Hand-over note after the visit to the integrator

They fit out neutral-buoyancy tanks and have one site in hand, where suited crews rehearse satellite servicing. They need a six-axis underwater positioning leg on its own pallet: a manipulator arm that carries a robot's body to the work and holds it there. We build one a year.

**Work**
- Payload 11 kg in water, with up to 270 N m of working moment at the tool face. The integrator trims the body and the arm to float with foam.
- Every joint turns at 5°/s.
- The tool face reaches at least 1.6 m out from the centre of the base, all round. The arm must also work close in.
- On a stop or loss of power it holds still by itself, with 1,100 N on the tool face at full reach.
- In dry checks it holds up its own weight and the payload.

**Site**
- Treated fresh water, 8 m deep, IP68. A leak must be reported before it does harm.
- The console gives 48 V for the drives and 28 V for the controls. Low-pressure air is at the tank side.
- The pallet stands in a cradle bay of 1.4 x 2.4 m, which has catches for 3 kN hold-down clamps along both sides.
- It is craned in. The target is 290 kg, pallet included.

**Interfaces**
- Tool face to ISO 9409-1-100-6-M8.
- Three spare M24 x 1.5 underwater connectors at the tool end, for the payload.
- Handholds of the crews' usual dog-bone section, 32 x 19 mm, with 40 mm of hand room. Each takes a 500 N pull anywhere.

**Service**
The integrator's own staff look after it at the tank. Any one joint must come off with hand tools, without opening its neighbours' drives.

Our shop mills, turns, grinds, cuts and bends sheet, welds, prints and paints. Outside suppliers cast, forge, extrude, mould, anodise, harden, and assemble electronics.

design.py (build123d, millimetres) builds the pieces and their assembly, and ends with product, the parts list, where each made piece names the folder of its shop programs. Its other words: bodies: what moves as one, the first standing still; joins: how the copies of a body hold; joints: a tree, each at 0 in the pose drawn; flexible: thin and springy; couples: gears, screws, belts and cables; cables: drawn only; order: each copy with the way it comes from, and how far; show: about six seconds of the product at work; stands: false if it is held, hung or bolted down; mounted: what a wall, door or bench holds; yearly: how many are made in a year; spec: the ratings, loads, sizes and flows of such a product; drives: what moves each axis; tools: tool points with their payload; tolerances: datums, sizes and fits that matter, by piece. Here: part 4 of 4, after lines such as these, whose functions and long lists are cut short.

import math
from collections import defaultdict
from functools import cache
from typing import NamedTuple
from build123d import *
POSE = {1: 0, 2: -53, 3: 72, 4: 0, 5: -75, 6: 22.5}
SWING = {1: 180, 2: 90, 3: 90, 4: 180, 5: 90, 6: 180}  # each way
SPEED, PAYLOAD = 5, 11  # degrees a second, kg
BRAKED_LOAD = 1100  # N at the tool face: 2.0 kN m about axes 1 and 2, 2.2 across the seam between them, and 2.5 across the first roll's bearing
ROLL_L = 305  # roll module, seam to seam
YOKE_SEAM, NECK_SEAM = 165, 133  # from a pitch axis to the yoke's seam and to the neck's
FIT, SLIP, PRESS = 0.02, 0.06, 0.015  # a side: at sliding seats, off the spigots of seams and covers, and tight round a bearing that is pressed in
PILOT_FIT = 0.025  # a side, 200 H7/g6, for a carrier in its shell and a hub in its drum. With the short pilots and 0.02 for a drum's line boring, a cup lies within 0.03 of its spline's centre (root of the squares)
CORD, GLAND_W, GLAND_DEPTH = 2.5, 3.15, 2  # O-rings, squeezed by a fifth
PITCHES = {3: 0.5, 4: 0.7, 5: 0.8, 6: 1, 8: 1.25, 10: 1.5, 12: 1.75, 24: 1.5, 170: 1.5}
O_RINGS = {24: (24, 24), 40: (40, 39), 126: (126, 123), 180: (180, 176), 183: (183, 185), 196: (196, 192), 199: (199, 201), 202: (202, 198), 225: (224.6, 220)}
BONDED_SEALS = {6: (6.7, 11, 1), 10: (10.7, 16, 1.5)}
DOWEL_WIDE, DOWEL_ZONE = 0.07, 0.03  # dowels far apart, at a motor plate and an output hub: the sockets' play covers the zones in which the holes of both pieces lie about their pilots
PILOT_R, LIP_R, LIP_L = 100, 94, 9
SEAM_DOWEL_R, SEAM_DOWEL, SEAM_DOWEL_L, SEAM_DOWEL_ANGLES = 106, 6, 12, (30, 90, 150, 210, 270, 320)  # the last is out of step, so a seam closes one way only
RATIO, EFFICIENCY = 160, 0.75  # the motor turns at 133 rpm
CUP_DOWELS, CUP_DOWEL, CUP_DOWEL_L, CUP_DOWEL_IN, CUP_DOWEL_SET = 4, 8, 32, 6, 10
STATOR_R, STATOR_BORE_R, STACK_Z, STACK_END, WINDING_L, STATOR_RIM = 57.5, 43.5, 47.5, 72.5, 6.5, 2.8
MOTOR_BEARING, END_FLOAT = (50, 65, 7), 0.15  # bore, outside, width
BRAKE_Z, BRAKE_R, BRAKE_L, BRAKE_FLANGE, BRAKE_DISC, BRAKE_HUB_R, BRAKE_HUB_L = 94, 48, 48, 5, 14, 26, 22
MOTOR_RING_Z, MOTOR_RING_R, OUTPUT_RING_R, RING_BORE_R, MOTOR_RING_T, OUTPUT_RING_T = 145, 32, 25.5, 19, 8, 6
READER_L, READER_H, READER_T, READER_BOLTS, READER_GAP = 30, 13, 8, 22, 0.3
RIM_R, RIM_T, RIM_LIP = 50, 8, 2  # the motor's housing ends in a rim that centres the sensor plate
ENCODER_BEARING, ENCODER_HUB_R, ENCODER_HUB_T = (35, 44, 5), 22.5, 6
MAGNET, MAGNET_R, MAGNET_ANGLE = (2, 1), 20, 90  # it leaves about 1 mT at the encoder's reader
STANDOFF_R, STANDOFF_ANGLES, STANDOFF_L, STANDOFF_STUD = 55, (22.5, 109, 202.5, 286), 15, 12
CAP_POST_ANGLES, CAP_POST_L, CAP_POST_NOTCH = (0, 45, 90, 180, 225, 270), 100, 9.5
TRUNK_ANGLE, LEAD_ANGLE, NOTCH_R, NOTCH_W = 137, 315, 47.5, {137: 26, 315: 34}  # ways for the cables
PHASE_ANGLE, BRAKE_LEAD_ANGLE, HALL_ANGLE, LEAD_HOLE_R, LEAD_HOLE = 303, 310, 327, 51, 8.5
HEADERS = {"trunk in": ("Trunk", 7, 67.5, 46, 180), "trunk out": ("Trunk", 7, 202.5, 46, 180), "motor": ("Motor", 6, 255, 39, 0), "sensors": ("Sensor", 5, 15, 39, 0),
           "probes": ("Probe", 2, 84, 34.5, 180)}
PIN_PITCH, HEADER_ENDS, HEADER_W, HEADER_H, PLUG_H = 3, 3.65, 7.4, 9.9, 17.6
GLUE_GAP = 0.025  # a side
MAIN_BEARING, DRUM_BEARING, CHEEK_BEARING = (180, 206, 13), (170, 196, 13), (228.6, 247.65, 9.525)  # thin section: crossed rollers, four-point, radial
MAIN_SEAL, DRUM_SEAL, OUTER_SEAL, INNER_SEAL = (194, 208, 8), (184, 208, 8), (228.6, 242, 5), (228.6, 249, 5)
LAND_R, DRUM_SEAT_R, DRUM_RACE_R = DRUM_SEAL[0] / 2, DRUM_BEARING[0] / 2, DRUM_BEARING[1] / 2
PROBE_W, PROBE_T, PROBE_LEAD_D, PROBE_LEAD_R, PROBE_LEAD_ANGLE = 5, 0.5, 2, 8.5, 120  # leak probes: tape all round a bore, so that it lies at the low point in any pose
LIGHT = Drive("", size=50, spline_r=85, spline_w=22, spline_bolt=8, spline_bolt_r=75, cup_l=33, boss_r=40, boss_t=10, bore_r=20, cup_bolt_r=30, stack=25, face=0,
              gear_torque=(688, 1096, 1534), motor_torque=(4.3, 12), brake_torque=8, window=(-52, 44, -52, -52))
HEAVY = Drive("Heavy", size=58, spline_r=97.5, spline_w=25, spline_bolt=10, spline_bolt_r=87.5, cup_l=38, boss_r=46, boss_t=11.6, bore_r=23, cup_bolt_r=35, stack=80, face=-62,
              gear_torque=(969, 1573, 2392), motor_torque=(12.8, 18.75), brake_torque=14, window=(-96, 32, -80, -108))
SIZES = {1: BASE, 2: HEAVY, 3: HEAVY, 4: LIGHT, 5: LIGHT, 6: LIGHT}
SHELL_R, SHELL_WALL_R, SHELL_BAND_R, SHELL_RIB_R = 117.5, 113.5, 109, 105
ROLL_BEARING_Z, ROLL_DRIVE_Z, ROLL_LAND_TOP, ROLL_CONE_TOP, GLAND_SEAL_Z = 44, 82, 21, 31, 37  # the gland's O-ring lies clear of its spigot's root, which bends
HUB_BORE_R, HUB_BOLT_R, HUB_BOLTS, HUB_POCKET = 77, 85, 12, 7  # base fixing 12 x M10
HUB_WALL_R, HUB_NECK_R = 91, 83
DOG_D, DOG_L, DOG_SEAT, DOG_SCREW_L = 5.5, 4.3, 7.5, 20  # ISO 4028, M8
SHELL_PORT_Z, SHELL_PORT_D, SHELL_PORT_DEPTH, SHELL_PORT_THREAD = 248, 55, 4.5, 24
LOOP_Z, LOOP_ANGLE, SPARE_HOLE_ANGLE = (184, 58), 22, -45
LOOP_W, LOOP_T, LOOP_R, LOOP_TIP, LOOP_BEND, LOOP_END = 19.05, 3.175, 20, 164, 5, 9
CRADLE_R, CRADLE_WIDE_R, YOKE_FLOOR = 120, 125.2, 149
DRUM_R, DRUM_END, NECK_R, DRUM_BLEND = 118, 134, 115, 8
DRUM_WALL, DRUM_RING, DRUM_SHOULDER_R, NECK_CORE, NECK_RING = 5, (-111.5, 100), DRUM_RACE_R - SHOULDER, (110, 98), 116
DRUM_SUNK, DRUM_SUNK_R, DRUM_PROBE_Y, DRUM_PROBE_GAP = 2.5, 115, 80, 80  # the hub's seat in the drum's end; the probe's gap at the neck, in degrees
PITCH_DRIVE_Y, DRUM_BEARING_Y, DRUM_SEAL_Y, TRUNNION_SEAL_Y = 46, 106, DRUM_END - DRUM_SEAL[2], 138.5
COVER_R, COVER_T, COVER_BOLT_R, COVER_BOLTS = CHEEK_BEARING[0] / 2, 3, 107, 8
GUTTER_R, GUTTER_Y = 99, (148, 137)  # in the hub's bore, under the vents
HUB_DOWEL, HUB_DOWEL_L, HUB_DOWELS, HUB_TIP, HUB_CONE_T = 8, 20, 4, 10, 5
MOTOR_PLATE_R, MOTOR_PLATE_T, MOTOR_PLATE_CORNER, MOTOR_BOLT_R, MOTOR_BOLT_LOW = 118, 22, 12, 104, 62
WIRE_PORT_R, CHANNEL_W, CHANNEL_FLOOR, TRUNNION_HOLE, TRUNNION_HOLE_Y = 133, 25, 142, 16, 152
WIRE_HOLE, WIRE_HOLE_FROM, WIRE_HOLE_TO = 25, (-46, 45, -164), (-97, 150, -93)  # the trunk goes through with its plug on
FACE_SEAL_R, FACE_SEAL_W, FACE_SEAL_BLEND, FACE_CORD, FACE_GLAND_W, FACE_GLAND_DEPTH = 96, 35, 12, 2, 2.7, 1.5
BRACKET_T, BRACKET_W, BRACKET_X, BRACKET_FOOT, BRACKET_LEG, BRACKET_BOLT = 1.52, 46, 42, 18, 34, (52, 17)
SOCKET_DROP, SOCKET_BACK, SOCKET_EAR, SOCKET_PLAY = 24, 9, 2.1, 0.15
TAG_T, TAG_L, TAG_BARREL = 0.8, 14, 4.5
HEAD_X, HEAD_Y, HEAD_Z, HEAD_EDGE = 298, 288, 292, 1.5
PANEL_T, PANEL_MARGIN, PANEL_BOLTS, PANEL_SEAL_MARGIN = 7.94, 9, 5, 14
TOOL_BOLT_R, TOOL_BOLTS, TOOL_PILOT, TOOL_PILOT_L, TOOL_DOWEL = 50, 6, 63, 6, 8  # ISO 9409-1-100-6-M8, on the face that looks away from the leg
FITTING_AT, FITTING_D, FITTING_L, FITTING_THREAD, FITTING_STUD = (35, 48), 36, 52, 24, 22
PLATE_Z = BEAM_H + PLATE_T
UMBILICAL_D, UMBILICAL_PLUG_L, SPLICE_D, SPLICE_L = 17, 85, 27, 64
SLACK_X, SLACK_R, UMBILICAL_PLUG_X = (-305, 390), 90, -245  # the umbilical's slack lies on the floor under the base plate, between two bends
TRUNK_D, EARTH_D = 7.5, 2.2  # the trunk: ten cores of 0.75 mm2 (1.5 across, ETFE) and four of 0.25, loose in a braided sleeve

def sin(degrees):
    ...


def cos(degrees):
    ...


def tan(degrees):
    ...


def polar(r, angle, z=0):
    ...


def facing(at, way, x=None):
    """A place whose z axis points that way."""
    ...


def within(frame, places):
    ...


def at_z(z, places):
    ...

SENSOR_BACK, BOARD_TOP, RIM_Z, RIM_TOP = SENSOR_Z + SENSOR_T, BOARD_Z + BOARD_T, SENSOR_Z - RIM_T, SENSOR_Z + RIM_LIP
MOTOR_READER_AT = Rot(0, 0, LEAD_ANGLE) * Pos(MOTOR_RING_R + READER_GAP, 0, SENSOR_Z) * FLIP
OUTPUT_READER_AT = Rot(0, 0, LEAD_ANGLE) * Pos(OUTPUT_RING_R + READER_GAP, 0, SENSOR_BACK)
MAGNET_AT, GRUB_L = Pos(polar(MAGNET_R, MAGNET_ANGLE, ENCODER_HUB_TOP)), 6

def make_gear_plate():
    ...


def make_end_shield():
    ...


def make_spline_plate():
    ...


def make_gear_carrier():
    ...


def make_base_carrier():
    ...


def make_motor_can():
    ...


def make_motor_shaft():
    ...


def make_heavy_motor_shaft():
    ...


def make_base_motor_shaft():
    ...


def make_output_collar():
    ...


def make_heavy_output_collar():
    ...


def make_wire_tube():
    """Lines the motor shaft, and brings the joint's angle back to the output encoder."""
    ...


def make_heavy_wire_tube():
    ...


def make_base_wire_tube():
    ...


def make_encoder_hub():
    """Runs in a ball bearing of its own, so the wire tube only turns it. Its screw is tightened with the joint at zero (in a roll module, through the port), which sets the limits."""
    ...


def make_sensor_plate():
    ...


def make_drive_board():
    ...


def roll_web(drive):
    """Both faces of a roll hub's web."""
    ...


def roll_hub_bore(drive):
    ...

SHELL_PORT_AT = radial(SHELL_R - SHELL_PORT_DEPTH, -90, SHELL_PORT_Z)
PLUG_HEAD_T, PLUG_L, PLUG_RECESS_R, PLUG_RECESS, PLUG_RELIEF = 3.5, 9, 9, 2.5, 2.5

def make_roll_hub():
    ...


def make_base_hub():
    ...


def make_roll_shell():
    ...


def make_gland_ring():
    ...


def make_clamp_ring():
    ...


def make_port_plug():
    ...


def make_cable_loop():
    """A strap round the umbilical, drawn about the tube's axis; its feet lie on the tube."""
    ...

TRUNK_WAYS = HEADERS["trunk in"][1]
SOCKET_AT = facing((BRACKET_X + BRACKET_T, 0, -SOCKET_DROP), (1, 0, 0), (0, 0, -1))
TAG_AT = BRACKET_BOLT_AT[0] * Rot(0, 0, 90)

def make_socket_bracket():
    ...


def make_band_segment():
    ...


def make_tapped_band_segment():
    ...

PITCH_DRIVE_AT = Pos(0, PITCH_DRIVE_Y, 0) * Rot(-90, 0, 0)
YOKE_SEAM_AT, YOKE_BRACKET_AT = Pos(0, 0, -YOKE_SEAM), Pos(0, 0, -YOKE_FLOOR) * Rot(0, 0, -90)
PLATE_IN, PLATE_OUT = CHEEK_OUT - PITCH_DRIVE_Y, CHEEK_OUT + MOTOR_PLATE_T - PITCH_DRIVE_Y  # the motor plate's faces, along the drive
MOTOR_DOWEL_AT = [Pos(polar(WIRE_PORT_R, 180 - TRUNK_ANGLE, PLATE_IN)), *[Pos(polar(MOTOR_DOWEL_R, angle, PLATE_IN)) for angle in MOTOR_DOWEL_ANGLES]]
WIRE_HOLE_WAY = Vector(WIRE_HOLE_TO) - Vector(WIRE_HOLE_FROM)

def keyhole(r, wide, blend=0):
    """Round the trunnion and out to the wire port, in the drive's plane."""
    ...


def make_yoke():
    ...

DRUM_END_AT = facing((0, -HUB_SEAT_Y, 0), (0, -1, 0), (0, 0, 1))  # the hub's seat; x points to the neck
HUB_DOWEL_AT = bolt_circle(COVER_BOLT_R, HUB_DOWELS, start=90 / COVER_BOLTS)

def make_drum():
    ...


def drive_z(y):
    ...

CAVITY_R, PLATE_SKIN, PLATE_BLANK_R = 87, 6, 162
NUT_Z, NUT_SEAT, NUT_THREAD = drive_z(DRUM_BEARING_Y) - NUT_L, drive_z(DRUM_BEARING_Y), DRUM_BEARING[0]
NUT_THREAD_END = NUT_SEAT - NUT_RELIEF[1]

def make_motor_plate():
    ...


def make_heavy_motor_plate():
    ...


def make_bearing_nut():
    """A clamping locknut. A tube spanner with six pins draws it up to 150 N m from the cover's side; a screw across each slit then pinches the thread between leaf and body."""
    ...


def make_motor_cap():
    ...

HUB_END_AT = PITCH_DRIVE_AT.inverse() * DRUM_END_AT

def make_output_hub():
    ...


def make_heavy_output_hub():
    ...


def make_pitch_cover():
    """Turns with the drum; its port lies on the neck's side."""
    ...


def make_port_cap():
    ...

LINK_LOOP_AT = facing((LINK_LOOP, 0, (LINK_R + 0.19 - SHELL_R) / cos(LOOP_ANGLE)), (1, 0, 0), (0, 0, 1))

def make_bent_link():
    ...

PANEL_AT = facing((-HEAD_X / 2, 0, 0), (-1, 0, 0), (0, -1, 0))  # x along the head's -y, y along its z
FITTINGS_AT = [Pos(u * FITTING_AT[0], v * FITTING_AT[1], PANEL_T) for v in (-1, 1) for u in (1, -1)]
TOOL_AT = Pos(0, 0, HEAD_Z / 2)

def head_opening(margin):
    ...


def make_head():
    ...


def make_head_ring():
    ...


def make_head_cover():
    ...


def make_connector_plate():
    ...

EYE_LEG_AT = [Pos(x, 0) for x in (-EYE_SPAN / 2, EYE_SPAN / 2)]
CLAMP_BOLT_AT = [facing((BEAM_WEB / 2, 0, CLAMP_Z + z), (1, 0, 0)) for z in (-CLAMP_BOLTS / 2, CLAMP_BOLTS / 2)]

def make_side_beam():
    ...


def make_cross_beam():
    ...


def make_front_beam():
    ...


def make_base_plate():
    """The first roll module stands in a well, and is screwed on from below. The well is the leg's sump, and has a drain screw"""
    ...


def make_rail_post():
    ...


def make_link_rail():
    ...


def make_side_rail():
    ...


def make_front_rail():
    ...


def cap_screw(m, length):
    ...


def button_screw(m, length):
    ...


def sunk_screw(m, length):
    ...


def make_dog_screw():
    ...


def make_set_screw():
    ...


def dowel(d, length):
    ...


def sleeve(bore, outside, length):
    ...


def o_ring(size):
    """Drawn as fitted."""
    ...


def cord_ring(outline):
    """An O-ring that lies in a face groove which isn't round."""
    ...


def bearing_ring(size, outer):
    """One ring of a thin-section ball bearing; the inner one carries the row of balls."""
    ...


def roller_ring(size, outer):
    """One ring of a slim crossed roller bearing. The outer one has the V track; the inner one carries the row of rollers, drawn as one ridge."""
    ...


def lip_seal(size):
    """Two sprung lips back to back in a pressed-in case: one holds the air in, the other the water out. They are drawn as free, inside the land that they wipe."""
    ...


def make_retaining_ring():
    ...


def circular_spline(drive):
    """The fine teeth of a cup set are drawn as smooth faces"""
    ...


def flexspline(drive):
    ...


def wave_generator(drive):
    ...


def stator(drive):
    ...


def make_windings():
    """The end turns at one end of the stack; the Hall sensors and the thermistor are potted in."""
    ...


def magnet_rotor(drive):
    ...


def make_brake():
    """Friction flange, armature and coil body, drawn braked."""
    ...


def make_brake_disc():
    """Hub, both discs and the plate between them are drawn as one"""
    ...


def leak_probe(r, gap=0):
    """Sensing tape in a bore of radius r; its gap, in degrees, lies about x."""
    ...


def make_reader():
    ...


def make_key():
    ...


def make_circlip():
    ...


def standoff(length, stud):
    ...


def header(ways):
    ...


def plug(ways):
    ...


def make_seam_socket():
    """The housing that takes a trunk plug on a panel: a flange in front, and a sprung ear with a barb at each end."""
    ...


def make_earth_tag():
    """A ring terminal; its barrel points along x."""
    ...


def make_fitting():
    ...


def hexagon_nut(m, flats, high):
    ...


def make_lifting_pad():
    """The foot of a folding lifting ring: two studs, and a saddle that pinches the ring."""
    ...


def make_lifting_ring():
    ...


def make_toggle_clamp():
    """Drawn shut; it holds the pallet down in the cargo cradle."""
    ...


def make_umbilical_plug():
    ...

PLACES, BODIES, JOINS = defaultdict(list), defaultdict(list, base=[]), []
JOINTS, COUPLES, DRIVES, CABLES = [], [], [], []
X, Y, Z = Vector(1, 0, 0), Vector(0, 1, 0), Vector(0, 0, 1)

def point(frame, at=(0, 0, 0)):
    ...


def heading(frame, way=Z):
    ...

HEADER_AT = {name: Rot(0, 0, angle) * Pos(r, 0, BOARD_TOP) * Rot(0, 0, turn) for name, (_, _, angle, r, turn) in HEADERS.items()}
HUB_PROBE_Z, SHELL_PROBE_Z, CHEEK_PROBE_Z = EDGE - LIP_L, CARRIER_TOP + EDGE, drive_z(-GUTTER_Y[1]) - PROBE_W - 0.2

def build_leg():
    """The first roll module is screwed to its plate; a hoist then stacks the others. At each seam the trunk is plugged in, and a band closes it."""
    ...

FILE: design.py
UMBILICAL_PLUG_AT, SPLICE_AT = facing((UMBILICAL_PLUG_X, -SLACK_R, FITTING_D / 2), -X), facing((-275, -70, PLATE_Z - 35), (17, 1, 21))
ORDER, FRAMES = build_leg()


# ================================================================ cables
def spot(body, frame, at):
    return body, Vector(point(frame, at))


def cable(d, finish, spots, ways):
    CABLES.append({"d": d, "finish": finish, "through": [[body, [round(v, 2) for v in at], [round(v, 4) for v in way.normalized()]] for (body, at), way in zip(spots, ways)]})


BEND = 3.05  # diameters


def lead(d, finish, corners):
    """A cable in straight runs, with a bend at each corner."""
    runs = [(b[1] - a[1]).normalized() for a, b in zip(corners, corners[1:])]
    spots, ways = [corners[0]], [runs[0]]
    for (body, at), come, go in zip(corners[1:], runs, runs[1:]):
        reach = BEND * d * tan(come.get_angle(go) / 2)
        spots += [(body, at - come * reach), (body, at + go * reach)]
        ways += [come, go]
    cable(d, finish, [*spots, corners[-1]], [*ways, runs[-1]])


SIDES = {1: ("turret", "base"), 2: ("turret", "thigh"), 3: ("thigh", "knee"), 4: ("shin", "knee"), 5: ("shin", "ankle"), 6: ("head", "ankle")}  # of each drive: case, output
CASES = {n: FRAMES[n] * (Pos(0, 0, ROLL_DRIVE_Z) if SWING[n] > 90 else PITCH_DRIVE_AT) for n in POSE}
PLUG_TOP = BOARD_TOP + PLUG_H
ARCH_Z = PLUG_TOP + 3.2 * TRUNK_D


def in_case(n, *corners):
    return [spot(SIDES[n][0], CASES[n], at) for at in corners]


def into_plug(n, name, along=0, high=ARCH_Z):
    at = (HEADER_AT[name] * Pos(0, along)).position
    return in_case(n, (at.X, at.Y, high), (at.X, at.Y, PLUG_TOP))


def wire_joint(n):
    """Phases, Hall sensors with thermistor, brake and both encoders, through the wide notch to their plugs."""
    start, turn = STACK_END + WINDING_L, BRAKE_Z + BRAKE_L
    for d, finish, angle, plug, along in ((5, "orange plastic", PHASE_ANGLE, "motor", -4), (4, "grey plastic", HALL_ANGLE, "sensors", 5.5)):
        corners = [polar(LEAD_HOLE_R, angle, start), polar(LEAD_HOLE_R, angle, turn - 25), polar(STANDOFF_R, angle, turn), polar(STANDOFF_R, angle, ARCH_Z)]
        lead(d, finish, in_case(n, *corners) + into_plug(n, plug, along))
    high = PLUG_TOP + 10
    lead(2.4, "red plastic", in_case(n, *[polar(r, BRAKE_LEAD_ANGLE, z) for r, z in ((BRAKE_R, turn - 12), (57, turn - 12), (57, high))]) + into_plug(n, "motor", 5, high))
    for reader, across, along in ((MOTOR_READER_AT, 0, -6), (OUTPUT_READER_AT, 6, -1)):
        root = (reader * Pos(READER_H, across, READER_T / 2)).position
        knee = root + polar(57 - reader.position.dot(polar(1, LEAD_ANGLE)) - READER_H, LEAD_ANGLE)
        lead(3, "black plastic", in_case(n, root, knee, (knee.X, knee.Y, high + across / 1.5)) + into_plug(n, "sensors", along, high + across / 1.5))


# Each module's leads are laid on the bench. They end at its seams, in a socket or in a plug on a loop that lets the next module hang 200 above it.
HUB_WEBS = {n: FRAMES[n] * Rot(0, 0, -POSE[n]) * Pos(0, 0, roll_web(SIZES[n])[1]) for n in POSE if SWING[n] > 90}
SOCKET_X, SOCKET_Z = SOCKET_AT.position.X, SOCKET_AT.position.Z
DRUM_LOOP_Z, YOKE_LOOP_Z = 96, -YOKE_FLOOR - 10
DRUM_LOOP, YOKE_LOOP = ((84.5, 0), (60, 60), (-60, 60), (-84, -20)), ((12, -75), (78, -35), (70, 42.5))


def under(body, face, *corners):
    return [spot(body, face, at) for at in corners]


def down_roll(n):
    """From a roll board down its wire tube, which lets the lead twist."""
    return into_plug(n, "trunk out")[::-1] + in_case(n, (0, 0, ARCH_Z)) + under(SIDES[n][1], HUB_WEBS[n], (0, 0, SOCKET_Z))


def into_socket(body, face, aside=0):
    return under(body, face, (SOCKET_X - SOCKET_BACK, aside, SOCKET_Z))


def from_plug(body, face):
    return under(body, face, (SOCKET_X + PLUG_H, 0, SOCKET_Z), (DRUM_LOOP[0][0], 0, SOCKET_Z))


def from_tag(body, face, over=0):
    tag = face * TAG_AT * Pos(0, 0, over + TAG_BARREL / 2 + 0.1)
    return under(body, tag, (TAG_L, 0, 0), (TAG_L + 11, 0, 0)) + under(body, face, (25, -42, SOCKET_Z))


def through_drum(n):
    """Once round the drum's neck, through the hub's window and up the wire tube."""
    drum, (neck, axis) = FRAMES[n] * Rot(0, POSE[n], 0), SIZES[n].window[2:]
    return under(SIDES[n][1], drum, *[(*at, DRUM_LOOP_Z) for at in (*DRUM_LOOP, (0, neck))], (0, axis, 0)) + in_case(n, (0, 0, ARCH_Z)) + into_plug(n, "trunk in")


def down_yoke(n, level):
    """From a pitch board past the brake, along the cheek's channel and down the slanted hole to that level of the cable room."""
    z, mouth = drive_z(TRUNNION_HOLE_Y) + 2, Vector(WIRE_HOLE_FROM) + WIRE_HOLE_WAY * (level - WIRE_HOLE_FROM[2]) / WIRE_HOLE_WAY.Z
    corners = in_case(n, polar(54, TRUNK_ANGLE, ARCH_Z), polar(54, TRUNK_ANGLE, z), polar(WIRE_PORT_R + 2, TRUNK_ANGLE, z))
    return into_plug(n, "trunk out")[::-1] + corners + [spot(SIDES[n][0], FRAMES[n], mouth)]

def trunk():
    inlet, yoke = FRAMES["head"] * PANEL_AT * FITTINGS_AT[0], FRAMES[3] * YOKE_BRACKET_AT
    runs = [under("head", inlet, (0, 0, -FITTING_STUD), (0, 0, 40 - HEAD_X)) + under("head", FRAMES["head"], (100, 80, 90)) + into_plug(6, "trunk in", high=ARCH_Z + 260)]
    for roll, pitch in ((6, 5), (4, 3)):
        runs += [down_roll(roll) + into_socket(SIDES[roll][1], HUB_WEBS[roll]), from_plug(SIDES[roll][1], HUB_WEBS[roll]) + through_drum(pitch)]
    for pitch, roll in ((5, 4), (2, 1)):
        loop = under(SIDES[pitch][0], FRAMES[pitch], *[(*at, YOKE_LOOP_Z) for at in YOKE_LOOP])
        runs.append(down_yoke(pitch, YOKE_LOOP_Z) + loop + into_plug(roll, "trunk in", high=ROLL_L - ROLL_DRIVE_Z + YOKE_SEAM + YOKE_LOOP_Z))
    runs.append(down_yoke(3, SOCKET_Z - YOKE_FLOOR) + under("thigh", yoke, (-5, 0, SOCKET_Z)) + into_socket("thigh", yoke))
    runs.append(from_plug("thigh", yoke) + under("thigh", FRAMES["link"], (0, -DRUM_LOOP[0][0], 0)) + through_drum(2))
    for corners in runs:
        lead(TRUNK_D, "blue plastic", corners)
    for body, face in (("ankle", HUB_WEBS[6]), ("knee", HUB_WEBS[4]), ("thigh", yoke)):
        lead(EARTH_D, "green plastic", from_tag(body, face, BRACKET_T) + under(body, face, (25, -9, SOCKET_Z)) + into_socket(body, face, -9))
    lead(EARTH_D, "green plastic", from_tag("base", HUB_WEBS[1]) + down_roll(1)[::-1])


def wire_probes(n):
    """The hub's probe has its lead beside the trunk in the wire tube. A shell's probe goes straight to the board; a drum's is wired through the hub's window to the hub's."""
    output, high, skin = SIDES[n][1], PLUG_TOP + 13, GLUE_GAP + PROBE_T
    if n in HUB_WEBS:
        bore, z, wall = roll_hub_bore(SIZES[n]), HUB_PROBE_Z + PROBE_W / 2 - ROLL_DRIVE_Z, SHELL_PROBE_Z + PROBE_W / 2 - ROLL_DRIVE_Z
        rise = [polar(r, PROBE_LEAD_ANGLE - 20, level) for r, level in ((SHELL_WALL_R - skin, wall), (LAND_R, wall), (LAND_R, high))]
        lead(PROBE_LEAD_D, "white plastic", in_case(n, *rise) + into_plug(n, "probes", -1.5, high))
    else:
        bore, z, (neck, axis), aside = GUTTER_R, CHEEK_PROBE_Z + PROBE_W / 2, SIZES[n].window[2:], 7
        wall, y, over = DRUM_R - DRUM_WALL - skin, DRUM_PROBE_Y + PROBE_W / 2, DRUM_LOOP_Z + 10
        start, end = ((r * sin(DRUM_PROBE_GAP / 2 + 2), y, r * cos(DRUM_PROBE_GAP / 2 + 2)) for r in (wall, wall - 12))
        way = [start, end, (aside, y - 20, over), (aside, neck + 3, over), (aside, (2 * neck + axis) / 3, 2 * DRUM_LOOP_Z / 3 - 25), (aside, z + PITCH_DRIVE_Y, 25), (aside, z + PITCH_DRIVE_Y, bore - skin - 0.3)]
        lead(PROBE_LEAD_D, "white plastic", under(output, FRAMES[n] * Rot(0, POSE[n], 0), *way))
    tube = under(output, CASES[n], polar(bore - skin, PROBE_LEAD_ANGLE, z), polar(PROBE_LEAD_R, PROBE_LEAD_ANGLE, z))
    lead(PROBE_LEAD_D, "white plastic", tube + in_case(n, polar(PROBE_LEAD_R, PROBE_LEAD_ANGLE, high)) + into_plug(n, "probes", 1.5, high))


def umbilical():
    """From its plug, once round on the floor, and through four loops to the head, with a bight at each pitch joint."""
    drum3, drum5, tip = FRAMES[3] * Rot(0, POSE[3], 0), FRAMES[5] * Rot(0, POSE[5], 0), FRAMES["head"] * PANEL_AT * FITTINGS_AT[0] * Pos(0, 0, FITTING_L)
    plate, eye = Pos(0, 0, PLATE_Z), LOOP_TIP - LOOP_T - LOOP_R
    turns = [(0, -90), *[(SLACK_X[1], a) for a in (-90, 0, 90)], *[(SLACK_X[0], a) for a in (90, 150)]]
    slack = [spot("base", UMBILICAL_PLUG_AT, (0, 0, 0)), *[spot("base", Pos(x, 0, UMBILICAL_D / 2), polar(SLACK_R, a)) for x, a in turns]]
    slack_ways = [X, *[polar(1, a + 90) for _, a in turns]]
    spots = [slack[-1], spot("base", plate, (-375, -62, -150)), *under("base", SPLICE_AT, (0, 0, -SPLICE_L / 2), (0, 0, SPLICE_L / 2)), spot("base", plate, (-205, -50, 55)),
             spot("turret", FRAMES[1], (-eye + 5, -8, LOOP_Z[0])), *[spot("turret", plate, at) for at in ((-134, -45, 243), (-138, -108, 345))],
             *[spot("thigh", plate, at) for at in ((-208, -108, 446), (-272, -84, 508), (-337, -48, 577), (-358, -17, 657))], spot("thigh", FRAMES["link"] * LINK_LOOP_AT, (eye, 0, 0)),
             *[spot("thigh", plate, at) for at in ((-250, 0, 900), (-160, 0, 988))], *[spot("knee", plate, at) for at in ((-37, 0, 1035), (79, 0, 1018))],
             spot("shin", FRAMES[4], (-eye - 6, 0, LOOP_Z[1])), spot("shin", drum3, (-131, -10, 300)), spot("shin", drum3, (-143, -25, 395)),
             spot("head", FRAMES[6], (-eye, 0, LOOP_Z[1])), *[spot("head", drum5, at) for at in ((-139, -50, 290), (-190, -42, 385))], spot("head", tip, (0, -55, 55)), spot("head", tip, (0, 0, 0))]
    runs = [b[1] - a[1] for a, b in zip(spots, spots[1:])]
    ways = [slack_ways[-1], *[a.normalized() * b.length + b.normalized() * a.length for a, b in zip(runs, runs[1:])], Vector(heading(tip, -Z))]
    ways[2:4] = runs[2], runs[2]
    cable(UMBILICAL_D, "light grey rubber", slack + spots[1:], slack_ways + ways[1:])
    cable(SPLICE_D, "light grey rubber", spots[2:4], ways[2:4])  # a splice, moulded over its jacket


umbilical()
trunk()
for number in POSE:
    wire_joint(number)
    wire_probes(number)


def copies(name, shape):
    return [at * shape for at in PLACES[name]]


def made(folder, material="aluminium 6061-T6", finish="anodised aluminium", **more):
    return {"folder": folder, "material": material, "finish": finish, **more}


def bought(name, material, finish, grams, *threads):
    return {"bought": name, "material": material, "finish": finish, "grams": grams, **({"threads": list(threads)} if threads else {})}


def thread(male, m, start, end):
    return {"male": male, "d": m, "pitch": PITCHES[m], "from": list(start), "to": list(end)}


def bearing_rings(name, size, kind, grams, steel="bearing steel"):
    title = "{} {:g} x {:g} x {:g}".format(kind, *size)
    return {f"{name} {which} ring": bought(title, steel, "ground steel", share * grams) for which, share in (("inner", 0.55), ("outer", 0.45))}


def shaft_seal(size, grams):
    return bought("rotary shaft seal {:g} x {:g} x {:g}, two sprung lips back to back, 1 bar each way, nbr".format(*size), "rubber NBR", "black rubber", grams)


def hexagon_standoff(length, stud, grams):
    return bought(f"male-female hexagon standoff M4 x {length} + {stud}, 7 across flats, stainless", "stainless steel 316", "stainless steel", grams,
                  thread(True, 4, (0, 0, 0), (0, 0, -stud)), thread(False, 4, (0, 0, length), (0, 0, length - 10)))


def nut_thread(male):
    return [thread(male, NUT_THREAD, (0, 0, NUT_Z), (0, 0, NUT_THREAD_END if male else NUT_SEAT))]


def drive_parts(drive, *grams):
    gear = "strain wave reducer, high-torque cup component set {}, {} to 1, {} N m at 2000 rpm, {} N m at low speed, hollow wave generator".format(drive.size, RATIO, *drive.gear_torque)
    motor = f"frameless torque motor 115 x {drive.stack}, bore 72, {drive.motor_torque[0]} N m, Hall sensors, 48 V slow winding, {11 * drive.motor_torque[0] / drive.motor_torque[1]:.1f} A"
    brake = f"spring-applied holding brake {drive.brake_torque} N m, two discs, 24 V 25 W, bore 40, 96 x {BRAKE_L}, flange"
    parts = (("Circular spline", gear, "ductile iron", "ground steel"), ("Flexspline", gear, "alloy steel", "ground steel"), ("Wave generator", gear, "bearing steel", "ground steel"),
             ("Stator", motor, "laminated silicon steel", "steel"), ("Stator windings", motor, "copper, potted", "copper"), ("Rotor", motor, "steel ring with neodymium magnets", "nickel"),
             ("Brake", brake, "mild steel S235", "zinc steel"), ("Brake disc", brake, "steel hub with friction lining", "dark grey"))
    return {drive.name(piece): bought(*entry, mass) for (piece, *entry), mass in zip(parts, grams)}


def dowel_zones(face, pilot, places):
    """Dowel holes that are reamed in a close zone about their pilot. face, pilot: a point on each datum."""
    return {"general": "ISO 2768-mK", "datums": [face, pilot], "features": [{"at": point(at), "size": "H7", "position": DOWEL_ZONE} for at in places]}


DOWEL_DEEP = HUB_DOWEL_L / 4
TOLERANCES = {
    "Yoke": dowel_zones(point(PITCH_DRIVE_AT, (0, -MOTOR_PLATE_R, PLATE_IN)), [0, TRUNNION_HOLE_Y, LAND_R], within(PITCH_DRIVE_AT, at_z(-DOWEL_DEEP, MOTOR_DOWEL_AT))),
    **{drive.name("Motor plate"): dowel_zones([0, -CAVITY_R - 8, PLATE_IN], [0, FIT - LAND_R, drive_z(TRUNNION_HOLE_Y)], at_z(DOWEL_DEEP, MOTOR_DOWEL_AT)) for drive in (LIGHT, HEAVY)},
    "Drum": dowel_zones(point(DRUM_END_AT, (COVER_BOLT_R, 0, 0)), point(DRUM_END_AT, (PILOT_R, 0, -DOWEL_DEEP)), within(DRUM_END_AT, at_z(-DOWEL_DEEP, HUB_DOWEL_AT))),
    **{drive.name("Output hub"): dowel_zones(point(HUB_END_AT, (COVER_BOLT_R, 0, 0)), point(HUB_END_AT, (PILOT_R - PILOT_FIT, 0, -2)), within(HUB_END_AT, at_z(DOWEL_DEEP, HUB_DOWEL_AT))) for drive in (LIGHT, HEAVY)},
}
PROBES = {"Base probe": (HUB_BORE_R, 0), "Hub probe": (HUB_WALL_R, 0), "Shell probe": (SHELL_WALL_R, 0), "Cheek probe": (GUTTER_R, 0), "Drum probe": (DRUM_R - DRUM_WALL, DRUM_PROBE_GAP)}
EYE = "folding lifting ring with two studs M10, 44 centres, 1 t"
SCREWS = {"Cap screw": "ISO4762", "Button screw": "ISO7380", "Countersunk screw": "ISO10642"}

if __name__ == "__main__":
    assembly = Compound(children=[
        *copies("Side beam", make_side_beam()),  # Side beam
        *copies("Cross beam", make_cross_beam()),  # Cross beam
        *copies("Front beam", make_front_beam()),  # Front beam
        *copies("Rail post", make_rail_post()),  # Rail post
        *copies("Side rail", make_side_rail()),  # Side rail
        *copies("Front rail", make_front_rail()),  # Front rail
        *copies("Base plate", make_base_plate()),  # Base plate
        *copies("Roll shell", make_roll_shell()),  # Roll shell
        *copies("Gland ring", make_gland_ring()),  # Gland ring
        *copies("Roll hub", make_roll_hub()),  # Roll hub
        *copies("Base hub", make_base_hub()),  # Base hub
        *copies("Clamp ring", make_clamp_ring()),  # Clamp ring
        *copies("Motor can", make_motor_can()),  # Motor can
        *copies("Motor shaft", make_motor_shaft()),  # Motor shaft
        *copies("Base motor shaft", make_base_motor_shaft()),  # Base motor shaft
        *copies("Gear carrier", make_gear_carrier()),  # Gear carrier
        *copies("Base carrier", make_base_carrier()),  # Base carrier
        *copies("Sensor plate", make_sensor_plate()),  # Sensor plate
        *copies("Output collar", make_output_collar()),  # Output collar
        *copies("Wire tube", make_wire_tube()),  # Wire tube
        *copies("Base wire tube", make_base_wire_tube()),  # Base wire tube
        *copies("Encoder hub", make_encoder_hub()),  # Encoder hub
        *copies("Socket bracket", make_socket_bracket()),  # Socket bracket
        *copies("Drive board", make_drive_board()),  # Drive board
        *copies("Port plug", make_port_plug()),  # Port plug
        *copies("Cable loop", make_cable_loop()),  # Cable loop
        *copies("Yoke", make_yoke()),  # Yoke
        *copies("Drum", make_drum()),  # Drum
        *copies("Motor plate", make_motor_plate()),  # Motor plate
        *copies("Bearing nut", make_bearing_nut()),  # Bearing nut
        *copies("Gear plate", make_gear_plate()),  # Gear plate
        *copies("Output hub", make_output_hub()),  # Output hub
        *copies("Pitch cover", make_pitch_cover()),  # Pitch cover
        *copies("Port cap", make_port_cap()),  # Port cap
        *copies("Motor cap", make_motor_cap()),  # Motor cap
        *copies("Heavy motor plate", make_heavy_motor_plate()),  # Heavy motor plate
        *copies("Heavy motor shaft", make_heavy_motor_shaft()),  # Heavy motor shaft
        *copies("End shield", make_end_shield()),  # End shield
        *copies("Spline plate", make_spline_plate()),  # Spline plate
        *copies("Heavy output hub", make_heavy_output_hub()),  # Heavy output hub
        *copies("Heavy output collar", make_heavy_output_collar()),  # Heavy output collar
        *copies("Heavy wire tube", make_heavy_wire_tube()),  # Heavy wire tube
        *copies("Tapped band segment", make_tapped_band_segment()),  # Tapped band segment
        *copies("Band segment", make_band_segment()),  # Band segment
        *copies("Bent link", make_bent_link()),  # Bent link
        *copies("Link rail", make_link_rail()),  # Link rail
        *copies("Head", make_head()),  # Head
        *copies("Head ring", make_head_ring()),  # Head ring
        *copies("Connector plate", make_connector_plate()),  # Connector plate
        *copies("Head cover", make_head_cover()),  # Head cover
        *copies("Lifting pad", make_lifting_pad()),  # Lifting pad
        *copies("Lifting ring", make_lifting_ring()),  # Lifting ring
        *copies("Nut M10", hexagon_nut(10, 16, 8.4)),  # Nut M10
        *copies("Nut M24", hexagon_nut(FITTING_THREAD, 36, 12)),  # Nut M24
        *copies("Toggle clamp", make_toggle_clamp()),  # Toggle clamp
        *copies("Seam dowel", dowel(SEAM_DOWEL, SEAM_DOWEL_L)),  # Seam dowel
        *copies("Stator", stator(LIGHT)),  # Stator
        *copies("Heavy stator", stator(HEAVY)),  # Heavy stator
        *copies("Stator windings", make_windings()),  # Stator windings
        *copies("Heavy stator windings", make_windings()),  # Heavy stator windings
        *copies("Rotor", magnet_rotor(LIGHT)),  # Rotor
        *copies("Heavy rotor", magnet_rotor(HEAVY)),  # Heavy rotor
        *copies("Key", make_key()),  # Key
        *copies("Wave generator", wave_generator(LIGHT)),  # Wave generator
        *copies("Heavy wave generator", wave_generator(HEAVY)),  # Heavy wave generator
        *copies("Circlip", make_circlip()),  # Circlip
        *copies("Circular spline", circular_spline(LIGHT)),  # Circular spline
        *copies("Heavy circular spline", circular_spline(HEAVY)),  # Heavy circular spline
        *copies("Brake", make_brake()),  # Brake
        *copies("Brake disc", make_brake_disc()),  # Brake disc
        *copies("Heavy brake", make_brake()),  # Heavy brake
        *copies("Heavy brake disc", make_brake_disc()),  # Heavy brake disc
        *copies("Base probe", leak_probe(*PROBES["Base probe"])),  # Base probe
        *copies("Hub probe", leak_probe(*PROBES["Hub probe"])),  # Hub probe
        *copies("Shell probe", leak_probe(*PROBES["Shell probe"])),  # Shell probe
        *copies("Cheek probe", leak_probe(*PROBES["Cheek probe"])),  # Cheek probe
        *copies("Drum probe", leak_probe(*PROBES["Drum probe"])),  # Drum probe
        *copies("Motor encoder ring", sleeve(2 * RING_BORE_R, 2 * MOTOR_RING_R, MOTOR_RING_T)),  # Motor encoder ring
        *copies("Encoder reader", make_reader()),  # Encoder reader
        *copies("Standoff", standoff(STANDOFF_L, STANDOFF_STUD)),  # Standoff
        *copies("Flexspline", flexspline(LIGHT)),  # Flexspline
        *copies("Heavy flexspline", flexspline(HEAVY)),  # Heavy flexspline
        *copies("Output encoder ring", sleeve(2 * RING_BORE_R, 2 * OUTPUT_RING_R, OUTPUT_RING_T)),  # Output encoder ring
        *copies("Limit magnet", sleeve(0, *MAGNET)),  # Limit magnet
        *copies("Trunk header", header(TRUNK_WAYS)),  # Trunk header
        *copies("Trunk plug", plug(TRUNK_WAYS)),  # Trunk plug
        *copies("Terminator", plug(TRUNK_WAYS)),  # Terminator
        *copies("Motor header", header(HEADERS["motor"][1])),  # Motor header
        *copies("Motor plug", plug(HEADERS["motor"][1])),  # Motor plug
        *copies("Sensor header", header(HEADERS["sensors"][1])),  # Sensor header
        *copies("Sensor plug", plug(HEADERS["sensors"][1])),  # Sensor plug
        *copies("Probe header", header(HEADERS["probes"][1])),  # Probe header
        *copies("Probe plug", plug(HEADERS["probes"][1])),  # Probe plug
        *copies("Seam socket", make_seam_socket()),  # Seam socket
        *copies("Earth tag", make_earth_tag()),  # Earth tag
        *copies("Dowel", dowel(HUB_DOWEL, HUB_DOWEL_L)),  # Dowel
        *copies("Cup dowel", dowel(CUP_DOWEL, CUP_DOWEL_L)),  # Cup dowel
        *copies("Dog screw", make_dog_screw()),  # Dog screw
        *copies("Set screw", make_set_screw()),  # Set screw
        *copies("Retaining ring", make_retaining_ring()),  # Retaining ring
        *copies("Cap post", standoff(CAP_POST_L, RIM_T)),  # Cap post
        *copies("Bulkhead connector", make_fitting()),  # Bulkhead connector
        *copies("Umbilical plug", make_umbilical_plug()),  # Umbilical plug
        *copies("Bonded seal M10", sleeve(*BONDED_SEALS[10])),  # Bonded seal M10
        *copies("Bonded seal M6", sleeve(*BONDED_SEALS[6])),  # Bonded seal M6
        *copies("Button screw M3x8", button_screw(3, 8)),  # Button screw M3x8
        *copies("Button screw M4x10", button_screw(4, 10)),  # Button screw M4x10
        *copies("Button screw M6x10", button_screw(6, 10)),  # Button screw M6x10
        *copies("Button screw M6x30", button_screw(6, 30)),  # Button screw M6x30
        *copies("Cap screw M10x25", cap_screw(10, 25)),  # Cap screw M10x25
        *copies("Cap screw M10x30", cap_screw(10, 30)),  # Cap screw M10x30
        *copies("Cap screw M10x40", cap_screw(10, 40)),  # Cap screw M10x40
        *copies("Cap screw M12x40", cap_screw(12, 40)),  # Cap screw M12x40
        *copies("Cap screw M3x12", cap_screw(3, 12)),  # Cap screw M3x12
        *copies("Cap screw M4x10", cap_screw(4, 10)),  # Cap screw M4x10
        *copies("Cap screw M4x8", cap_screw(4, 8)),  # Cap screw M4x8
        *copies("Cap screw M5x16", cap_screw(5, 16)),  # Cap screw M5x16
        *copies("Cap screw M5x30", cap_screw(5, 30)),  # Cap screw M5x30
        *copies("Cap screw M5x60", cap_screw(5, 60)),  # Cap screw M5x60
        *copies("Cap screw M6x16", cap_screw(6, 16)),  # Cap screw M6x16
        *copies("Cap screw M6x20", cap_screw(6, 20)),  # Cap screw M6x20
        *copies("Cap screw M6x25", cap_screw(6, 25)),  # Cap screw M6x25
        *copies("Cap screw M8x20", cap_screw(8, 20)),  # Cap screw M8x20
        *copies("Cap screw M8x50", cap_screw(8, 50)),  # Cap screw M8x50
        *copies("Cheek O-ring", cord_ring(keyhole(FACE_SEAL_R, FACE_SEAL_W, FACE_SEAL_BLEND))),  # Cheek O-ring
        *copies("Cheek bearing inner ring", bearing_ring(CHEEK_BEARING, outer=False)),  # Cheek bearing inner ring
        *copies("Cheek bearing outer ring", bearing_ring(CHEEK_BEARING, outer=True)),  # Cheek bearing outer ring
        *copies("Countersunk screw M4x12", sunk_screw(4, 12)),  # Countersunk screw M4x12
        *copies("Countersunk screw M5x16", sunk_screw(5, 16)),  # Countersunk screw M5x16
        *copies("Countersunk screw M5x20", sunk_screw(5, 20)),  # Countersunk screw M5x20
        *copies("Drum bearing inner ring", bearing_ring(DRUM_BEARING, outer=False)),  # Drum bearing inner ring
        *copies("Drum bearing outer ring", bearing_ring(DRUM_BEARING, outer=True)),  # Drum bearing outer ring
        *copies("Drum seal", lip_seal(DRUM_SEAL)),  # Drum seal
        *copies("Encoder bearing inner ring", bearing_ring(ENCODER_BEARING, outer=False)),  # Encoder bearing inner ring
        *copies("Encoder bearing outer ring", bearing_ring(ENCODER_BEARING, outer=True)),  # Encoder bearing outer ring
        *copies("Inner seal", lip_seal(INNER_SEAL)),  # Inner seal
        *copies("Main bearing inner ring", roller_ring(MAIN_BEARING, outer=False)),  # Main bearing inner ring
        *copies("Main bearing outer ring", roller_ring(MAIN_BEARING, outer=True)),  # Main bearing outer ring
        *copies("Main seal", lip_seal(MAIN_SEAL)),  # Main seal
        *copies("Motor bearing inner ring", bearing_ring(MOTOR_BEARING, outer=False)),  # Motor bearing inner ring
        *copies("Motor bearing outer ring", bearing_ring(MOTOR_BEARING, outer=True)),  # Motor bearing outer ring
        *copies("O-ring 126", o_ring(126)),  # O-ring 126
        *copies("O-ring 180", o_ring(180)),  # O-ring 180
        *copies("O-ring 183", o_ring(183)),  # O-ring 183
        *copies("O-ring 196", o_ring(196)),  # O-ring 196
        *copies("O-ring 199", o_ring(199)),  # O-ring 199
        *copies("O-ring 202", o_ring(202)),  # O-ring 202
        *copies("O-ring 225", o_ring(225)),  # O-ring 225
        *copies("O-ring 24", o_ring(24)),  # O-ring 24
        *copies("O-ring 40", o_ring(40)),  # O-ring 40
        *copies("Outer seal", lip_seal(OUTER_SEAL)),  # Outer seal
        *copies("Panel O-ring", cord_ring(head_opening(PANEL_SEAL_MARGIN))),  # Panel O-ring
        *copies("Sealing screw M4x12", sunk_screw(4, 12)),  # Sealing screw M4x12
    ])

product = {
    "name": "Six-axis underwater positioning leg",
    "yearly": 1,
    "pieces": {
        **{name: made(name.lower().replace(" ", "_")) for name in (
            "Base plate", "Roll hub", "Base hub", "Gland ring", "Clamp ring", "Gear carrier", "Motor can", "Yoke", "Gear plate", "Motor cap", "Output hub", "Pitch cover", "Port cap", "Wire tube",
            "Base wire tube", "Encoder hub", "Sensor plate", "Head", "Head ring", "Head cover", "Connector plate", "Rail post", "End shield", "Heavy output hub", "Heavy wire tube")},
        **{name: made(name.lower().replace(" ", "_"), threads=nut_thread(True)) for name in ("Motor plate", "Heavy motor plate")},
        **{name: made(name.lower().replace(" ", "_"), "aluminium 7075-T6") for name in (
            "Motor shaft", "Heavy motor shaft", "Base motor shaft", "Spline plate", "Base carrier", "Output collar", "Heavy output collar")},
        "Bearing nut": made("bearing_nut", "aluminium 7075-T6", threads=nut_thread(False)),
        **{name: made(name.lower().replace(" ", "_"), finish="aluminium") for name in ("Side beam", "Cross beam", "Front beam")},
        **{name: made(name.lower().replace(" ", "_"), finish="yellow paint") for name in ("Front rail", "Side rail", "Link rail")},
        **{name: made(name.lower().replace(" ", "_"), "stainless steel 420", "stainless steel") for name in ("Band segment", "Tapped band segment")},
        "Drum": made("drum", "aluminium A356", "aluminium"),
        "Bent link": made("bent_link", "aluminium A356", "aluminium"),
        "Port plug": made("port_plug", threads=[thread(True, SHELL_PORT_THREAD, (0, 0, -PLUG_RELIEF), (0, 0, -PLUG_L))]),
        "Roll shell": made("roll_shell", threads=[thread(False, SHELL_PORT_THREAD, point(SHELL_PORT_AT, -Z * GLAND_DEPTH), point(SHELL_PORT_AT, -Z * 8))]),
        "Cable loop": made("cable_loop", "aluminium 5052-H32"),
        "Socket bracket": made("socket_bracket", "aluminium 5052-H32", "aluminium"),
        "Drive board": made("drive_board", "FR4", "green"),
        **drive_parts(LIGHT, 1500, 600, 1100, 549, 185, 367, 1200, 290), **drive_parts(HEAVY, 2200, 900, 1600, 1756, 185, 1063, 1200, 290),
        **{name: bought(f"leak-sensing tape with two electrodes, self-adhesive, {PROBE_W} wide, {math.radians(360 - gap) * r:.0f} long", "PET", "white plastic", 2) for name, (r, gap) in PROBES.items()},
        "Motor encoder ring": bought("magnetic encoder ring 64, bore 38, 25600 steps", "mild steel S235", "black magnetic rim on steel", 130),
        "Output encoder ring": bought("magnetic encoder ring 51, bore 38, absolute 18 bit", "mild steel S235", "black magnetic rim on steel", 42),
        "Encoder reader": bought("magnetic encoder reader 5 V 0.05 A, SPI", "zinc die casting", "zinc", 12),
        "Limit magnet": {"bought": "MAGNET {}x{}".format(*MAGNET)},
        **bearing_rings("Main bearing", MAIN_BEARING, "slim crossed roller bearing, split outer ring, preloaded, 50 kN,", 680),
        **bearing_rings("Drum bearing", DRUM_BEARING, "slim four-point ball bearing, 27 kN,", 550),
        **bearing_rings("Cheek bearing", CHEEK_BEARING, "slim radial ball bearing, stainless, 20 kN,", 430, "stainless steel 440C"),
        **bearing_rings("Motor bearing", MOTOR_BEARING, "sealed deep-groove ball bearing 61810,", 51),
        **bearing_rings("Encoder bearing", ENCODER_BEARING, "sealed deep-groove ball bearing 61707,", 15),
        "Retaining ring": {**bought("slit retaining ring of even section for a bore of 196, groove 200 x 2.15", "spring steel", "blackened spring steel", 57), "flexible": True},
        # A seal maker turns these four to size; they run on hard-anodised lands.
        "Main seal": shaft_seal(MAIN_SEAL, 40), "Drum seal": shaft_seal(DRUM_SEAL, 60), "Outer seal": shaft_seal(OUTER_SEAL, 25), "Inner seal": shaft_seal(INNER_SEAL, 35),
        **{f"O-ring {size}": {"bought": f"ORING {free}x{CORD}"} for size, (_, free) in O_RINGS.items()},
        "Cheek O-ring": bought("O-ring 219 x 2, nbr", "rubber NBR", "black rubber", 3),
        "Panel O-ring": bought("O-ring 308 x 2, nbr", "rubber NBR", "black rubber", 4),

        **{f"Bonded seal M{m}": bought("bonded seal M{}, {:g} x {:g} x {:g}, nitrile, 400 bar".format(m, *size), "stainless steel", "stainless steel", m / 10) for m, size in BONDED_SEALS.items()},
        "Key": bought("parallel key DIN6885 A 5 x 5 x 16, steel C45", "steel C45", "bright steel", 2.9),
        "Circlip": {**bought("shaft circlip DIN 471 40 x 1.75, groove 37.5 x 1.85", "spring steel", "blackened spring steel", 6), "flexible": True},
        "Standoff": hexagon_standoff(STANDOFF_L, STANDOFF_STUD, 5), "Cap post": hexagon_standoff(CAP_POST_L, RIM_T, 33),
        **{f"{kind} header": bought(f"Micro-Fit 3.0 header 2 x {ways}, 8.5 A a pin", "PA6", "black plastic", 0.4 * ways) for kind, ways, *_ in HEADERS.values()},
        **{f"{kind} plug": bought(f"Micro-Fit 3.0 plug 2 x {ways}, keyed and latched, 8.5 A a pin", "PA6", "black plastic", 0.5 * ways) for kind, ways, *_ in HEADERS.values()},
        "Seam socket": bought(f"Micro-Fit 3.0 panel socket 2 x {TRUNK_WAYS} with ears, 8.5 A a pin", "PA6", "black plastic", 4),
        "Terminator": bought(f"bus terminator, 120 ohm, potted in a Micro-Fit 3.0 shell 2 x {TRUNK_WAYS} with an earth lead", "PA6", "black plastic", 4),
        "Earth tag": bought("crimp ring terminal M4 for 1.5 mm2, toothed, tinned", "copper", "tin", 1),
        # One takes the umbilical; the other three wait for the robot's body, and are drawn with their sealing caps as one
        "Bulkhead connector": bought("underwater bulkhead connector M24 x 1.5 with O-ring and locking sleeve, 12 poles 20 A and an air way", "stainless steel 316", "stainless steel", 330,
                                     thread(True, FITTING_THREAD, (0, 0, 0), (0, 0, -FITTING_STUD))),
        "Umbilical plug": bought("underwater cable plug, 12 poles 20 A and an air way", "rubber CR", "black rubber", 150),
        "Lifting pad": bought(EYE, "stainless steel 316", "stainless steel", 80, *[thread(True, 10, point(at), point(at, (0, 0, -20))) for at in EYE_LEG_AT]),
        "Lifting ring": bought(EYE, "stainless steel 316", "stainless steel", 70),
        "Toggle clamp": bought("hold-down toggle clamp, side mounting, 3 kN", "stainless steel 304", "black paint", 900,
                               *[thread(False, 6, point(at), point(at, Z * 14)) for at in CLAMP_BOLT_AT]),
        "Sealing screw M4x12": bought("countersunk socket screw M4 x 12 with an O-ring under its head", "stainless steel 316", "stainless steel", 1.5, thread(True, 4, (0, 0, -2.5), (0, 0, -12))),
        # Screws are A4-80, set with a medium locking compound, which also keeps the water from between steel and aluminium.
        **{name: {"bought": f"{standard} {name.split()[-1]}", "finish": "stainless steel"} for name in PLACES for kind, standard in SCREWS.items() if name.startswith(kind)},
        "Nut M10": {"bought": "ISO4032 M10", "finish": "stainless steel"},
        "Nut M24": {"bought": "ISO4035 M24x1.5", "finish": "stainless steel"},
        "Dog screw": bought(f"socket set screw with dog point ISO 4028 M8 x {DOG_SCREW_L}", "stainless steel 316", "stainless steel", 6, thread(True, 8, (0, 0, 0), (0, 0, -14.4))),
        "Set screw": {"bought": f"ISO4026 M3x{GRUB_L}", "finish": "stainless steel"},
        "Seam dowel": {"bought": f"ISO2338 {SEAM_DOWEL}x{SEAM_DOWEL_L}", "finish": "stainless steel"},
        "Dowel": {"bought": f"ISO2338 {HUB_DOWEL}x{HUB_DOWEL_L}", "finish": "stainless steel"},
        "Cup dowel": bought(f"hardened dowel pin {CUP_DOWEL} m6 x {CUP_DOWEL_L}, steel, ISO 8734", "bearing steel", "ground steel", 12.5),
    },
    "tolerances": TOLERANCES,
    "bodies": dict(BODIES),
    "joins": JOINS,  # what is glued is set in retaining compound
    "joints": sorted(JOINTS, key=lambda joint: joint["name"]),
    "couples": COUPLES,
    "drives": DRIVES,  # they are rated to hold the leg in air; in the water, where it works, the controller keeps the head to 110 N and 270 N m
    "tools": [{"on": "Head-1", "at": point(FRAMES["head"] * TOOL_AT), "payload_kg": PAYLOAD}],
    # Rails, fused, isolated and watched for earth leakage at the console, which is left out; they come in by the umbilical's plug:
    #   motor rail 48 V, fuse 15 A (a light drive at rated torque draws 2 A, a heavy one 6 A, an open brake 0.2 A; the controller holds their sum under the fuse),
    #   control rail 28 V, fuse 2 A (six boards, 1 A).
    # The umbilical ends at the head. From there the trunk runs board to board, 6 to 1, by the plugs "trunk in" and "trunk out", with a plug at each seam (the elbow only lets it through).
    #   It has four cores of 0.75 mm2 for each pole of the motor rail (3.75 A each at the fuse, 6.3 A at a peak), two for earth, and the control rail, RS-485 pair and stop line.
    #   The last board's "trunk out" takes the terminator.
    # Earth reaches each drive's housing by a screw of its board, and the links between by a tag at each seam socket and under the base hub; seams and screw seats are left bare of anodising.
    # On each board: a three-phase bridge (light motor 4 A, heavy motor 7.5 A, 11 A peak) feeds the motor, and a chopper the brake (24 V 1 A to open, then less), by the plug "motor";
    #   the bridge's current is read both ways, and a comparator stops it at 12.6 A either way; a TVS array at each trunk plug guards the RS-485 pair;
    #   regulators of 12 V and 5 V 0.5 A, on either rail, feed the gate drivers, and by the plug "sensors" Hall sensors, thermistor and both encoder readers;
    #   three capacitors of 220 uF take the bridge's ripple (3.5 A at 7.5 A; they bear 4.4 A at 105 C);
    #   two leak probes come in by the plug "probes": one in the hub, and one in a roll's shell or a pitch's drum;
    #   a third leak probe, a pressure sensor and four Hall switches sit on the board. Each switch gives a voltage of its own: two end a pitch, 2 degrees past its range, and two a roll, which stops at the second of them.
    # The stop button on the console opens the motor rail's contactor, and the stop line. That line enables the gate drivers, and itself holds on the switch in each brake's return:
    #   without it all drives go dead and all brakes close, whatever the controllers do, and a suppressor ends each coil's current in 10 ms.
    # Braking energy goes back to a resistor at the console; with the contactor open, into a suppressor on each board. There is no fan: the water cools the shells.
    # Air comes with the umbilical, 0.2 bar over the water's pressure at the base, so 0.42 at most at the head. It enters there and follows the trunk through all modules; each has a bleed screw.
    # The umbilical slides in its loops, and so takes its slack from the floor. The ties that hold the inner leads at each board are left off
    "cables": CABLES,
    "order": ORDER,
    "show": [{"move": {"joint 2": 25, "joint 3": -75, "joint 5": 55}, "seconds": 1.5},
             {"move": {"joint 1": -70, "joint 2": 50, "joint 3": -105, "joint 4": 45, "joint 5": 110, "joint 6": -60}, "seconds": 1.8},
             {"move": {"joint 1": -30, "joint 3": -70, "joint 4": -30, "joint 5": 40, "joint 6": 45}, "seconds": 1.3},
             {"move": {f"joint {n}": 0 for n in POSE}, "seconds": 1.6}],
    "stands": False,
    "mounted": ["Side beam-1", "Side beam-2"],
    "spec": {"grams": 271000,
             "volts": 48, "ip": 68, "mates": [["Head-1", f"PCD {2 * TOOL_BOLT_R}"]], "loads": [{"on": "Head-1", "newtons": BRAKED_LOAD, "at": point(FRAMES["head"] * TOOL_AT), "way": [0, 1, 0]}]},
}
